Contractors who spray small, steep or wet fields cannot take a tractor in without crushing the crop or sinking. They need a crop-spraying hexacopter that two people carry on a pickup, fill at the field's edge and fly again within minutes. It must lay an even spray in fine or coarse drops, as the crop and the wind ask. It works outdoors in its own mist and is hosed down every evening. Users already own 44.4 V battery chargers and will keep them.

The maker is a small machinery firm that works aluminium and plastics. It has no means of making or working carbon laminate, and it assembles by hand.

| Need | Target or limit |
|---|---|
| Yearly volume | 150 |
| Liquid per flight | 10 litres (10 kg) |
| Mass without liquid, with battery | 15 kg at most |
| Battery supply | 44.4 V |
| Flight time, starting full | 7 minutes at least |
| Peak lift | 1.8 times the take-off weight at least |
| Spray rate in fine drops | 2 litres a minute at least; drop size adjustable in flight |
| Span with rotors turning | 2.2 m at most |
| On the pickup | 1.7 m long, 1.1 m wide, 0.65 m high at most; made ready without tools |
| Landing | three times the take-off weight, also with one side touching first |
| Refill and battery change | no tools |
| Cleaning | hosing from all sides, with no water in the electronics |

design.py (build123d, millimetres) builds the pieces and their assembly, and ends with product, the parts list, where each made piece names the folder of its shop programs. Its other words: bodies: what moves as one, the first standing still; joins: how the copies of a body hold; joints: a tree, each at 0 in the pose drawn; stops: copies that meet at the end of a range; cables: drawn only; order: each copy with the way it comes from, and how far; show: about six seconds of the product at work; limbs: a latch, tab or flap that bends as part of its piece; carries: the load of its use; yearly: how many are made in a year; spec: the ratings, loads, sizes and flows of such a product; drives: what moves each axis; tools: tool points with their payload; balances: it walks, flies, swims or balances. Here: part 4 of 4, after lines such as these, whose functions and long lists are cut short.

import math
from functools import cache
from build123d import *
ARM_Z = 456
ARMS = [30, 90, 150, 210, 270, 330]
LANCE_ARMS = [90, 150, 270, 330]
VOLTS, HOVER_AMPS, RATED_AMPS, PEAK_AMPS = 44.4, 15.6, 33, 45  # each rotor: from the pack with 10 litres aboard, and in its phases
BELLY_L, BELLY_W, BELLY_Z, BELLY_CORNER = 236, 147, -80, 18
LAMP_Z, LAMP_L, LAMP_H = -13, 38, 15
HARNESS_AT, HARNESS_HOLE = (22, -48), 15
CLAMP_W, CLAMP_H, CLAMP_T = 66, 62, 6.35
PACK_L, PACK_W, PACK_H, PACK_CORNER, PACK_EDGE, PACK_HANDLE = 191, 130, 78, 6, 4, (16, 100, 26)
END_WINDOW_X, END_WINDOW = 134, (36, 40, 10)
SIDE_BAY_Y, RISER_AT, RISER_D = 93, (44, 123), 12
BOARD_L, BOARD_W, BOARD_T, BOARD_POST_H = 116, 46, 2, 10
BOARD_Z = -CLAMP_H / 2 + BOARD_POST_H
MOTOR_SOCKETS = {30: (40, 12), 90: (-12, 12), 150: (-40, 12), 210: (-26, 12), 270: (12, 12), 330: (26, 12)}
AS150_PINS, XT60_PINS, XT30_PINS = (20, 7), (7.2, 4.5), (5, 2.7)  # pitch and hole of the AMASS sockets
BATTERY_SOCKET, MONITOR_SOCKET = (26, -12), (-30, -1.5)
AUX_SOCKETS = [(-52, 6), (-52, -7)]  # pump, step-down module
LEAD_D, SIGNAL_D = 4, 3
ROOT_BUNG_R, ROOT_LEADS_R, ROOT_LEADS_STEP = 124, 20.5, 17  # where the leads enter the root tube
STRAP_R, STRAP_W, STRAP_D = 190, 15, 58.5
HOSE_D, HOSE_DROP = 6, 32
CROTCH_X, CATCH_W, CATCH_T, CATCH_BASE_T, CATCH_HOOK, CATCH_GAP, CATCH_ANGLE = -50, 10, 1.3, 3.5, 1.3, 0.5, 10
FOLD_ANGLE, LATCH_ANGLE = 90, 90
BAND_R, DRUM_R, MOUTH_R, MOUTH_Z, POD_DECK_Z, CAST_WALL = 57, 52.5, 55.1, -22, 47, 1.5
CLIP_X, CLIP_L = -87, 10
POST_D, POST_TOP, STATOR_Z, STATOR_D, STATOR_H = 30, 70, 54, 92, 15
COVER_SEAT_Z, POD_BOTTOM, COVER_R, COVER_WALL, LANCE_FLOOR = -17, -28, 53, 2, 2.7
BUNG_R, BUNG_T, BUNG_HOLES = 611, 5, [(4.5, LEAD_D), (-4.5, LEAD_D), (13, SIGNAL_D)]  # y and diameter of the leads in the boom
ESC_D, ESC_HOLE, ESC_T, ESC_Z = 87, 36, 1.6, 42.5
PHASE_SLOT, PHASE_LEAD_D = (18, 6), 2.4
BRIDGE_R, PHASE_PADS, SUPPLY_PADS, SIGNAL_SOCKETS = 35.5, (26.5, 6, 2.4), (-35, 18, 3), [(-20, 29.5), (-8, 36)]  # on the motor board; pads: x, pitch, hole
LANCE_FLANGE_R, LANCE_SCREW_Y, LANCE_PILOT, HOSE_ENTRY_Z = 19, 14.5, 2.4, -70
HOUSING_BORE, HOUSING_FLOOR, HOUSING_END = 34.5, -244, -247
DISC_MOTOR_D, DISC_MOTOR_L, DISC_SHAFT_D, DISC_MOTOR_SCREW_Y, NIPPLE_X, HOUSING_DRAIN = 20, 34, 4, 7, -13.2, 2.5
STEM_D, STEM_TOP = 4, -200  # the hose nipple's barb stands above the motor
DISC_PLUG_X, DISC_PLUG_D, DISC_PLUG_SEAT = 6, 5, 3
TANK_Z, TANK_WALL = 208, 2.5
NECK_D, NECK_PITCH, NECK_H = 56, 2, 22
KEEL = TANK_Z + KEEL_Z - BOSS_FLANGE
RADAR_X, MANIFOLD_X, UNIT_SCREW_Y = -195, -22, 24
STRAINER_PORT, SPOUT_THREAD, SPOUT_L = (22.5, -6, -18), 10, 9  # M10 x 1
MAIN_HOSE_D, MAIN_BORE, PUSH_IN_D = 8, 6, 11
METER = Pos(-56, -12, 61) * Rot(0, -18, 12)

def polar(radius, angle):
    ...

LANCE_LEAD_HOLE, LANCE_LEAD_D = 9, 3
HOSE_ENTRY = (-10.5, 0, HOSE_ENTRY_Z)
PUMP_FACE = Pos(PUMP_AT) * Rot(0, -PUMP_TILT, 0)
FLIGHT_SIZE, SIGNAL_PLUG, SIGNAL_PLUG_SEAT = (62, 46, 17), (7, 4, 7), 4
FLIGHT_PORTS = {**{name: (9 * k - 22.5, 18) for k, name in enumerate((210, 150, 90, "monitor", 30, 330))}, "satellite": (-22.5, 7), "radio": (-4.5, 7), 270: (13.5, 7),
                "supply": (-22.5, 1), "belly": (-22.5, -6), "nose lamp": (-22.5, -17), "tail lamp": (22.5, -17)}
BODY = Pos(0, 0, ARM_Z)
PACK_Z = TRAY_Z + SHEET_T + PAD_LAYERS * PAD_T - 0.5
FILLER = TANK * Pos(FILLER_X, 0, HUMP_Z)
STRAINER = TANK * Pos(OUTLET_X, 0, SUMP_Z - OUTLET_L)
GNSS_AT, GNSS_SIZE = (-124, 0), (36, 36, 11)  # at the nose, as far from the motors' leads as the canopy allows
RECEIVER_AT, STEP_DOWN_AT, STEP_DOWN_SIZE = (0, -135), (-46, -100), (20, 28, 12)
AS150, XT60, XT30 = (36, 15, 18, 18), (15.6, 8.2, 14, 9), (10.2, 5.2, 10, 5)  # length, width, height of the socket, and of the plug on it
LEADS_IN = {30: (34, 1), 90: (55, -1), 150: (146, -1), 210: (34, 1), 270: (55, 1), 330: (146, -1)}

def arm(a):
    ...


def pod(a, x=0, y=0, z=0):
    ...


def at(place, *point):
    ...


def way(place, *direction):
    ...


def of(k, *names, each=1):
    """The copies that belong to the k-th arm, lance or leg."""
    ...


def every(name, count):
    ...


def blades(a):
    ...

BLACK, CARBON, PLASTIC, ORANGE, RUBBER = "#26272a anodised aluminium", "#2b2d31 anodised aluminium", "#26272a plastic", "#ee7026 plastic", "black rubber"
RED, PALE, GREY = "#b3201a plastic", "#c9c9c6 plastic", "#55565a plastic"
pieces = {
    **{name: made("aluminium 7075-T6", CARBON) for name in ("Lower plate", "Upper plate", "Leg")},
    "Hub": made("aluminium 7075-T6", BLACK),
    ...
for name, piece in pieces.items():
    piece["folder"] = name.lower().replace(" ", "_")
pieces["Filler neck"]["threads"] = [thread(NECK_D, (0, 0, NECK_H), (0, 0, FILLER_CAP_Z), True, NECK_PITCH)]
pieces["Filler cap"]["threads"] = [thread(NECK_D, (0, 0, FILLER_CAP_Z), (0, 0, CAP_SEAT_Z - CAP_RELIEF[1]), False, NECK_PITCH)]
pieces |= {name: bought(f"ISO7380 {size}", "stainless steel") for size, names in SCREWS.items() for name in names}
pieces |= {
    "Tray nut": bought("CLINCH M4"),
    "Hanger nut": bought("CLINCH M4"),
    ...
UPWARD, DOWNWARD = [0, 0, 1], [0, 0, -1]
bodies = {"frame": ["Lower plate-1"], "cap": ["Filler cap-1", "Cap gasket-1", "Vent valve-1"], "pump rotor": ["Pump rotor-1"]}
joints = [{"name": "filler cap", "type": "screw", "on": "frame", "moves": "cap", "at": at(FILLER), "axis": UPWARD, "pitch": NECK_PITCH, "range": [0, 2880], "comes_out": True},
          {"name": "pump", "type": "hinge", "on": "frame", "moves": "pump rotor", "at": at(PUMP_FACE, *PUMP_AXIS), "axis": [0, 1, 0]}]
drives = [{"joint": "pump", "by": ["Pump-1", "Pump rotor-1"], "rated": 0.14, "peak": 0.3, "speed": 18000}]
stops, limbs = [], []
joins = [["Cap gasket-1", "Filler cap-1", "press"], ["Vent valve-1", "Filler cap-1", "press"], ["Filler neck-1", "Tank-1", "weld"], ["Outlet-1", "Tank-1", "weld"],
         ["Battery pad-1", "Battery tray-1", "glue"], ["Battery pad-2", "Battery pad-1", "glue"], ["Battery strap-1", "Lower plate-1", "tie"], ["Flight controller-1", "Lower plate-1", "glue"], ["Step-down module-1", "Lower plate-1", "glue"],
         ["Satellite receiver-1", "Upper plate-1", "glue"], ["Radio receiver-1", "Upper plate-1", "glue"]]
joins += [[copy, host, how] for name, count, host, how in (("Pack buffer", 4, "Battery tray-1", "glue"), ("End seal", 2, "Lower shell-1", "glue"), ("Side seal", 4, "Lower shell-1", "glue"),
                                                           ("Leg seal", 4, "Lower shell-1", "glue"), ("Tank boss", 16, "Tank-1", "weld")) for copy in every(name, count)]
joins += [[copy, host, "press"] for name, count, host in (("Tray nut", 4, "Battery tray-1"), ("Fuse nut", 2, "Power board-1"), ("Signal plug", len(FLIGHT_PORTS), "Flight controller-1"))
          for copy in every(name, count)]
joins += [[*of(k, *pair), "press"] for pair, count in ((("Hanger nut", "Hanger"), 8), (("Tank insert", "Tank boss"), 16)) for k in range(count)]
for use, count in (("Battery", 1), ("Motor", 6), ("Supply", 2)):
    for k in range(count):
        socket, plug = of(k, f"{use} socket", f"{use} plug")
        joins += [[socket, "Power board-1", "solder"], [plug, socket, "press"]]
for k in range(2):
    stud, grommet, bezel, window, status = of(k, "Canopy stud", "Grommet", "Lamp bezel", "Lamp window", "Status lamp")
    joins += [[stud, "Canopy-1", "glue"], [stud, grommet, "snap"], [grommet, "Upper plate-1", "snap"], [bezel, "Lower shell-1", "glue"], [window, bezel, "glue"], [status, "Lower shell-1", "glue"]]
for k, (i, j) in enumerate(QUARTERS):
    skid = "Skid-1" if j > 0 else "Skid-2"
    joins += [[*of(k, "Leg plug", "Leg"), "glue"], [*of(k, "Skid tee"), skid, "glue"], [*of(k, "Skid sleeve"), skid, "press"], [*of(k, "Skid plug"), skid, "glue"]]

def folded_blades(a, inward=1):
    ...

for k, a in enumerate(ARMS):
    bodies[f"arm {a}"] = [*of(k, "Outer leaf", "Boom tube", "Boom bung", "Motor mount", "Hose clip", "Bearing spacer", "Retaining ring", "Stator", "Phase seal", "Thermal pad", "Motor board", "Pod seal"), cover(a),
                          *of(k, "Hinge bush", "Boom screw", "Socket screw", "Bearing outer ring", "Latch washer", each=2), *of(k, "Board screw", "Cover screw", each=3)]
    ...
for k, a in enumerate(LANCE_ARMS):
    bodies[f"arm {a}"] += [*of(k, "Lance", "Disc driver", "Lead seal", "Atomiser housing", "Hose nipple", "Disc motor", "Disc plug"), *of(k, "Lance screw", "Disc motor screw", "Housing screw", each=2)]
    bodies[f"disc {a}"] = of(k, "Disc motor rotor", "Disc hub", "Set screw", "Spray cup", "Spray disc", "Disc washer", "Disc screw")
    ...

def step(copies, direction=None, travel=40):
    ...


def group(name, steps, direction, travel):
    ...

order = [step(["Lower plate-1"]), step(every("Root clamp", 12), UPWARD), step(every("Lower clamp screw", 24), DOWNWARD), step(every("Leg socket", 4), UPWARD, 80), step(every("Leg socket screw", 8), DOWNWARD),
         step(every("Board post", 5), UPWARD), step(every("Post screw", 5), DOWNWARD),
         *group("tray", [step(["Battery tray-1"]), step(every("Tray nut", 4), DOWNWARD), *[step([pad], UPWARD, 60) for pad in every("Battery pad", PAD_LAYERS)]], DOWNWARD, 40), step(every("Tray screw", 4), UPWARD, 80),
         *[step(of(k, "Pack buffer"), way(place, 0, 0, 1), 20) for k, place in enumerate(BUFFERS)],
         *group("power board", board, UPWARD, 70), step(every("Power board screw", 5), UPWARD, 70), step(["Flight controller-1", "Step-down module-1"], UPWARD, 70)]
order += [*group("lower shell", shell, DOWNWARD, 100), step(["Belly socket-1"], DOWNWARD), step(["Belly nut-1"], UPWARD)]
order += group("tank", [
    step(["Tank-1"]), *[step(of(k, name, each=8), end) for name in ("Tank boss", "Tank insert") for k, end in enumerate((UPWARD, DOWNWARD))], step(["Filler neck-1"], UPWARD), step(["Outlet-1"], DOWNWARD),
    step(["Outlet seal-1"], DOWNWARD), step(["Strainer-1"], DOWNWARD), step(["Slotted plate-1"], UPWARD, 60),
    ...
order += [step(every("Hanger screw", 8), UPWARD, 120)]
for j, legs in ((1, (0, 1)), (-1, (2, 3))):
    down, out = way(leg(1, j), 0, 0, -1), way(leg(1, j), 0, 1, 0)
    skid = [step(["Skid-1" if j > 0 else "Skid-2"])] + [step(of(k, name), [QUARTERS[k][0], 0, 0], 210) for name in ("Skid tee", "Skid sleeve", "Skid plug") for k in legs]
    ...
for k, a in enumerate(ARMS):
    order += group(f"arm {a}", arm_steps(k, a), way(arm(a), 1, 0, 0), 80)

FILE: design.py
order += [step(every("Supply plug", 2), UPWARD, 60), step(["Upper plate-1"], UPWARD), step(every("Locating screw", 6), UPWARD), step(every("Upper clamp screw", 12), UPWARD), step(every("Pinch screw", 12), UPWARD),
          step(of(1, "Leg socket screw", each=8), UPWARD), step(every("Grommet", 2), UPWARD), step(["Satellite receiver-1", "Radio receiver-1"], UPWARD),
          step([*every("Motor plug", 6), *every("Signal plug", len(FLIGHT_PORTS))], UPWARD, 60),
          step(["Battery pack-1"], UPWARD, 120), {"put": ["Battery strap-1"], "in_place": "threaded"}, step(["Battery plug-1"], UPWARD),
          *group("canopy", [step(["Canopy-1"]), step(every("Canopy stud", 2), DOWNWARD, 60)], UPWARD, 80),
          step(every("Hub", 6), UPWARD), step(every("Hub screw", 24), UPWARD), step(every("Wave spring", 12), UPWARD), step(every("Blade shim", 12), UPWARD),
          *[s for k, a in enumerate(ARMS) for copy, bush in zip(blades(a), of(k, "Blade bush", each=2)) for s in group(copy, [step([copy]), step([bush], UPWARD, 10)], UPWARD, 40)],
          step(every("Blade washer", 12), UPWARD), step(every("Hub cap", 6), UPWARD), step(every("Pivot screw", 12), UPWARD)]


def cable(d, finish, *runs):
    """Each run is (body, place, points); unless a point has its direction with it, that follows its neighbours."""
    points = [(body, Vector(at(place, *p[:3])), p[3:] and way(place, *p[3:])) for body, place, run in runs for p in run]
    legs = [(b[1] - a[1]).normalized() for a, b in zip(points, points[1:])]
    ways = [legs[0], *((a + b).normalized() for a, b in zip(legs, legs[1:])), legs[-1]]
    return {"d": d, "finish": finish, "through": [[body, list(p), [round(v, 3) for v in given or w]] for (body, p, given), w in zip(points, ways)]}


def laid(d, *corners):
    """A run in the body, straight from corner to corner, with bends of three diameters' radius."""
    corners = [Vector(c) for c in corners]
    ways = [(b - a).normalized() for a, b in zip(corners, corners[1:])]
    points = [(corners[0], ways[0])]
    for corner, before, after in zip(corners[1:], ways, ways[1:]):
        setback = 3 * d * math.tan(math.radians(before.get_angle(after)) / 2)
        points += [(corner - before * setback, before), (corner + after * setback, after)]
    points.append((corners[-1], ways[-1]))
    return "frame", BODY, [(*p, *w) for k, (p, w) in enumerate(points) if not k or (p - points[k - 1][0]).length > 1]


# 44.4 V, 97 A in hover with 10 litres and 270 A for seconds: the pack (400 A) -> its AS150U anti-spark plug, the isolator -> power board -> 200 A main fuse.
#   Rotor motors: XT60 -> a twisted pair of 12 AWG leads through the arm -> motor board (its shunt holds 45 A peak) -> three phase leads. No brakes or encoders.
#   Disc motors, 0.6 A and 1.4 A at peak: 2 A fuse on the pod's motor board -> disc driver -> plug on the motor.
#   Pump, 1.4 A: 5 A fuse -> XT30 -> belly socket -> black harness -> junction box on the flow meter -> the pump's own driver.
# 12 V, 3 A, for the avionics alone: 5 A fuse -> XT30 -> step-down module -> flight controller, and by the belly lead and the harness to the height radar.
# 5 V, 1 A: flight controller -> satellite and radio receivers, status lamps; by the harness to the flow meter and the empty sensor.
# Monitor lead: the power board's divider and shunt, and the pack's CAN gauge (cells, heat, charge) -> flight controller, which warns, returns and lands on a low pack.
# Commands: each arm's signal lead takes pulses to its motor board and disc driver, and brings back current and heat; the belly lead takes the pump's pulses.
#   Disarming by radio stops all drives. The mixer is set for this order of rotors: yaw comes from the four diagonal ones, whose pairs cancel in roll and pitch.
FRAME, BOARD_FACE = Location(), ESC_Z - ESC_T
THROUGH_BUNG = (BUNG_R - 3, BUNG_R + BUNG_T + 3)
PLUG_Z, AUX_PLUG_Z, BATTERY_PLUG_Z = (BOARD_Z + BOARD_T + sum(size[2:]) for size in (XT60, XT30, AS150))
PORT_Z, UNDER_Z, BELLY_LEAD_Z = -CLAMP_H / 2 + FLIGHT_SIZE[2] + SIGNAL_PLUG[2] - SIGNAL_PLUG_SEAT, -39.5, -70
PASS_Y = 71.5  # between the pack and the leg sockets
TAIL_LANES, NOSE_LANES = {330: 37, 270: 41.5, 210: 46}, {150: 36.5, 90: 39.7, "monitor": 42.9}  # the heights at which leads are tied in bundles round the hatch


def lead_angle(a, k):
    """k is -1 for the plus lead, 0 for the minus lead and 1 for the signal lead."""
    angle, hand = LEADS_IN[a]
    return angle + hand * k * ROOT_LEADS_STEP


def in_arm(a, k, radius):
    return at(Rot(0, 0, a), radius, *polar(ROOT_LEADS_R, lead_angle(a, k)))


def past_leg(a, k):
    """Between the pack and a leg socket, into a diagonal arm."""
    x, y, z = in_arm(a, k, 0)
    side = math.copysign(PASS_Y, math.sin(math.radians(a)))
    turn = in_arm(a, k, (side - y) / math.sin(math.radians(a)))
    return [(math.copysign(66, turn[0]), side, z), turn]


def port(name, *heights):
    x, y = FLIGHT_PORTS[name]
    return [(x, y - SIDE_BAY_Y, z) for z in (PORT_Z, *heights)]


def power_way(a, k):
    """From its plug to the arm; the leads of the far arms go round the tail, away from the compass."""
    x, y = MOTOR_SOCKETS[a][0], SIDE_BAY_Y + MOTOR_SOCKETS[a][1] + (k + 0.5) * XT60_PINS[0]
    hole_x, _, hole_z = in_arm(a, k, ROOT_BUNG_R)
    if a == 90:
        return [(x, y, PLUG_Z), (x, y, hole_z), *([(hole_x, 120, hole_z)] if k else [])]
    if a in (30, 150):
        return [(x, y, PLUG_Z), (x, y, 29 + 5 * k), (math.copysign(55, x), 82, hole_z + 7), *past_leg(a, k)]
    z, out = TAIL_LANES[a], 4.5 * (k + 1)
    tail = [(x, y, PLUG_Z), (x, y, z), (72 + out / 2, y, z), (107 + out, 66 + out / 2, z), (107 + out, -66 - out / 2, z), (72 + out / 2, -101 - out, z)]
    if a == 330:
        return [*tail, (46 - out, -101 - out, z), (46 - out, -78, hole_z), *past_leg(a, k)]
    if a == 270:
        return [*tail, (40, -97 - out, z), (hole_x, -97 - out, hole_z + 6), (hole_x, -116, hole_z)]
    return [*tail, (-36 - 1.5 * out, -101 - out, z), (-52, -84, hole_z + 2), *past_leg(a, k)]


def round_the_end(i, z):
    return [(i * x, y, z) for x, y in ((91.5, -75), (102.5, -64), (102.5, 64), (91.5, 75))]


def signal_way(a):
    i, (hole_x, _, hole_z) = math.copysign(1, math.cos(math.radians(a))), in_arm(a, 1, ROOT_BUNG_R)
    if a in (210, 330):
        return [*port(a, hole_z), *past_leg(a, 1)]
    if a in (30, 150):
        z = NOSE_LANES[150]
        return [*port(a, z), *round_the_end(i, z), (i * 47, 75, z), (i * 47, PASS_Y, hole_z), *past_leg(a, 1)[1:]]
    if a == 90:
        z = NOSE_LANES[90]
        return [*port(a, z), *round_the_end(-1, z), (-19, 75, z), (-19, 100, hole_z), (hole_x, 116, hole_z)]
    return [*port(a, hole_z), (hole_x, -112, hole_z)]


def service_loop(a, k):
    """The three leads lie side by side in two turns, which pay out 67; the folded hinge takes 51."""
    angle, hand = LEADS_IN[a]
    phases = [angle + hand * k * 32 + 90 * n for n in range(9)]
    turns = [(152 + 17 * n, *polar(12, phase), 0.67, *polar(0.74, phase + 90)) for n, phase in enumerate(phases)]
    return [(ROOT_BUNG_R + BUNG_T + 1, *polar(ROOT_LEADS_R, lead_angle(a, k)), 1, 0, 0), *turns]


cables = []
for a in ARMS:
    body = f"arm {a}"
    for k, side, finish in ((-1, 1, RED), (0, -1, RUBBER)):
        t = BUNG_HOLES[0][0] * side
        cables.append(cable(LEAD_D, finish, laid(LEAD_D, *power_way(a, k), in_arm(a, k, ROOT_BUNG_R + 1)), ("frame", arm(a), service_loop(a, k)),
                            (body, arm(a), [(370, t, 3 * side - 4), (470, t, -10), (570, t, -2), *[(r, t, 0) for r in THROUGH_BUNG]]),
                            (body, pod(a), [(-58, t, 0), (-42, 1.5 * t, 10), *[(SUPPLY_PADS[0], side * SUPPLY_PADS[1] / 2, z) for z in (26, BOARD_FACE)]])))
    cables.append(cable(SIGNAL_D, GREY, laid(SIGNAL_D, *signal_way(a), in_arm(a, 1, ROOT_BUNG_R + 1)), ("frame", arm(a), service_loop(a, 1)),
                        (body, arm(a), [(370, 9, 6), (470, 12, -3), (570, 13, 0), *[(r, BUNG_HOLES[2][0], 0) for r in THROUGH_BUNG]]),
                        (body, pod(a), [(-58, 13, 2), (-34, 20, 8), *[(*SIGNAL_SOCKETS[0], z) for z in (22, BOARD_FACE)]])))
    for y in (-PHASE_PADS[1], 0, PHASE_PADS[1]):
        cables.append(cable(PHASE_LEAD_D, "copper", (body, pod(a), [(PHASE_PADS[0], y, ESC_Z), (PHASE_PADS[0], y, POD_DECK_Z, 0, 0, 1), (PHASE_PADS[0] + 2.5, y, 51), (35, y, STATOR_Z - 1.5)])))
HOSE_RISERS = {90: [(-15, 18, 141), (-12, 45, 132), (-5, 108, 132), (0, 146, 172), (0, 155, 208), (0, 139, 262), (0, 125, 320), (0, 150, 385)],
               270: [(-29, -18, 141), (-26, -45, 132), (-10, -108, 132), (0, -146, 172), (0, -155, 208), (0, -139, 262), (0, -125, 320), (0, -150, 385)],
               150: [(-29, 18, 141), (-50, 45, 132), (-125, 106, 132), (-135, 146, 172), (-135, 155, 208), (-134, 139, 262), (-132, 119, 322), (-136, 88, 385)],
               330: [(-15, -18, 141), (5, -45, 132), (95, -104, 132), (122, -146, 172), (124, -155, 208), (125, -139, 262), (128, -119, 322), (136, -88, 385)]}
for a in LANCE_ARMS:
    body = f"arm {a}"
    cables += [
        cable(HOSE_D, PALE, ("frame", FRAME, HOSE_RISERS[a]), ("frame", arm(a), [(173, 0, -44), *[(r, 0, -HOSE_DROP, 1, 0, 0) for r in (STRAP_R + 2, STRAP_R + STRAP_W)], (255, 0, -35)]),
              (body, arm(a), [(430, 0, -42), (540, 0, -34)]),
              (body, pod(a), [(CLIP_X - 3, 0, 3.5 - HOSE_DROP), (CLIP_X + CLIP_L + 3, 0, 3.5 - HOSE_DROP), (-52, 0, -38), (-20, 0, HOSE_ENTRY_Z + 9.5), HOSE_ENTRY, (-1, 0, -86), (-3, 0, -140),
                              (-10.5, 0, -183), (NIPPLE_X, 0, STEM_TOP, 0, 0, -1)])),
        cable(2.5, GREY, (body, pod(a), [(*SIGNAL_SOCKETS[1], BOARD_FACE), (*SIGNAL_SOCKETS[1], 22), (16, 14, -2), (26, 8, POD_BOTTOM + LANCE_FLOOR + 7)])),
        cable(LANCE_LEAD_D, RUBBER, (body, pod(a), [(21, 0, POD_BOTTOM + LANCE_FLOOR + 7), (18, 0, -11), (10, 0, -8), (2, 0, -13), (0, 0, -22), (0, 0, -30), (4, 0, -55), (6, 0, -90), (10, 0, -135), (DISC_PLUG_X, 0, -180),
                                                    (DISC_PLUG_X, 0, HOUSING_FLOOR + DISC_MOTOR_L + 12)]))]
for offset_x, d, finish in ((-AS150_PINS[0] / 2, 6.5, RED), (0, SIGNAL_D, GREY), (AS150_PINS[0] / 2, 6.5, RUBBER)):
    x, y = BATTERY_SOCKET[0] + offset_x, SIDE_BAY_Y + BATTERY_SOCKET[1]
    cables.append(cable(d, finish, laid(d, (x, 35, PACK_Z + PACK_H), (x, 35, 42), (x, y, 42), (x, y, BATTERY_PLUG_Z))))


def up_the_riser(i, j, across, z):
    """From under the lower plate, up through the hole beside a side bay."""
    x, y = i * (RISER_AT[0] + across), j * RISER_AT[1]
    return [(i * (100 + across / 2), j * (98 + across), UNDER_Z), (i * 70, j * (108 + across), UNDER_Z), (x, y, UNDER_Z), (x, y, z)]


def aux(k, z):
    return [(AUX_SOCKETS[k][0], SIDE_BAY_Y + AUX_SOCKETS[k][1], height) for height in (z, AUX_PLUG_Z)]


(harness_x, harness_y), step_down_z = HARNESS_AT, STEP_DOWN_SIZE[2] - CLAMP_H / 2
monitor = [(MONITOR_SOCKET[0], SIDE_BAY_Y + MONITOR_SOCKET[1], z) for z in (NOSE_LANES["monitor"], BOARD_Z + BOARD_T)]

cables += [
    cable(3, GREY, laid(3, *port("monitor", monitor[0][2]), *round_the_end(-1, monitor[0][2]), (-55, 75, monitor[0][2]), *monitor)),
    cable(3, GREY, laid(3, *port("satellite", 38), (-105, -82, 38), (GNSS_AT[0], -45, 38), (GNSS_AT[0], -GNSS_SIZE[1] / 2, 38))),
    cable(3, GREY, laid(3, *port("radio", 38), (FLIGHT_PORTS["radio"][0], RECEIVER_AT[1] + 14, 38))),
    cable(3, RED, laid(3, (harness_x - 6.5, harness_y + 2, BELLY_LEAD_Z), (-108, harness_y + 2, BELLY_LEAD_Z), (-108, 10, UNDER_Z), (-118, 50, UNDER_Z), *up_the_riser(-1, 1, -2, 6), *aux(0, 6))),
    cable(3, RED, laid(3, (STEP_DOWN_AT[0], -96, step_down_z), (STEP_DOWN_AT[0], -96, -6), *up_the_riser(-1, -1, 0.5, -6)[::-1], (-124, -52, UNDER_Z), (-124, 52, UNDER_Z), *up_the_riser(-1, 1, 2, 10), *aux(1, 10))),
    cable(2, RED, laid(2, *port("supply", -4), (STEP_DOWN_AT[0] + 6, -90, -4), (STEP_DOWN_AT[0] + 6, -90, step_down_z))),
    cable(3, GREY, laid(3, (harness_x - 6.5, harness_y - 2, BELLY_LEAD_Z), (-108, harness_y - 2, BELLY_LEAD_Z), (-108, -66, UNDER_Z), *up_the_riser(-1, -1, -3.2, 4), *port("belly", 4)[::-1])),
    *[cable(2, GREY, laid(2, *port(name, -1), *up_the_riser(i, -1, 4, -1)[::-1], (i * 129, -54, UNDER_Z), (i * END_WINDOW_X, -10, UNDER_Z), (i * END_WINDOW_X, 0, LAMP_Z), (i * 166.7, 0, LAMP_Z + 0.3)))
      for i, name in ((1, "tail lamp"), (-1, "nose lamp"))]]
cables += [
    cable(12, "#2c2a29 plastic", ("frame", FRAME, [(*HARNESS_AT, ARM_Z + BELLY_Z - 14), (21, -54, 342), (14, -82, 329), (-22, -108, 328), (-44, -124, 308), (-48, -141, 260), (-50, -157, 208),
                                                    (-52, -146, 165), (-62, -108, 108), (-84, -62, 60), (-104, -34, 46)]), ("frame", METER, [(-46, 0, -2), (-28, 0, -4)])),
    cable(MAIN_HOSE_D, RUBBER, ("frame", METER, [(23, 0, 8), (36, 0, 6)]), ("frame", PUMP_FACE, [(-66, -18, -16), (-51, -20, -19)])),
    cable(MAIN_HOSE_D, RUBBER, ("frame", PUMP_FACE, [(-51, 20, -19), (-70, 19, -10)]), ("frame", FRAME, [(-20, 8, 98), (MANIFOLD_X, 0, 120), (MANIFOLD_X, 0, KEEL - 17)])),
    cable(4, RUBBER, ("frame", METER, [(16, 6, -4), (34, 6, -2)]), ("frame", PUMP_FACE, [(-58, 0, -8), (-41, 0, -10)])),
    cable(4, RUBBER, ("frame", METER, [(-6, 6, -13.5), (-16, 10, -24), (-36, 16, -12)]), ("frame", STRAINER, [(36, 10, -22), (22.5, 10, -18)])),
    cable(3, RUBBER, ("frame", METER, [(0, 8, 13.5), (2, 10, 34)]), ("frame", FRAME, [(-92, 20, 122), (-132, 24, 129), (-160, 16, 139), (RADAR_X + 23, 10, KEEL - 7)]))]

catches = {f"catch {a}": CATCH_ANGLE for a in ARMS}
parked = {**{name: angle for a in ARMS for name, angle in folded_blades(a).items()}, **{f"latch {a}": LATCH_ANGLE for a in ARMS}}
folds = {f"fold {a}": FOLD_ANGLE if a in (90, 270) else 42 for a in ARMS}  # the front and the rear pair fold toward each other
product = {
    "name": "Hexacopter crop sprayer",
    "yearly": 150,
    "pieces": pieces,
    "bodies": bodies,
    "joins": joins,
    "joints": joints,
    "limbs": limbs,
    "stops": stops,
    "drives": drives,
    "tools": [{"on": "Tank-1", "at": [-45, 0, TANK_Z], "payload_kg": 10}],
    "balances": True,
    "carries": [{"on": ["Tank-1"], "newtons": 100}],
    "cables": cables,
    "order": order,
    "show": [{"move": catches, "seconds": 0.2}, {"move": parked, "seconds": 0.7}, {"move": folds, "seconds": 1}, {"move": dict.fromkeys(folds, 0), "seconds": 1},
             {"move": dict.fromkeys(parked, 0), "seconds": 0.7}, {"move": dict.fromkeys(catches, 0), "seconds": 0.2},
             {"move": {**{f"rotor {a}": 1800 for a in ARMS}, **{f"disc {a}": 3600 for a in LANCE_ARMS}, "pump": 1440}, "seconds": 3, "steady": True}],
    # The tank breathes through its cap and lies on the pump's suction side, so it bears only the head of its liquid.
    "spec": {"grams": 15000, "volts": VOLTS, "loads": [{"in": "Tank-1", "bar": 0.03}, {"on": "Hub-1", "newtons": 90, "way": UPWARD}],
             "flows": [{"of": "water", "bar": 0.03, "in": at(FILLER, 0, 0, NECK_H - 4), "out": at(STRAINER, *STRAINER_PORT), "bore": 5}]},
}
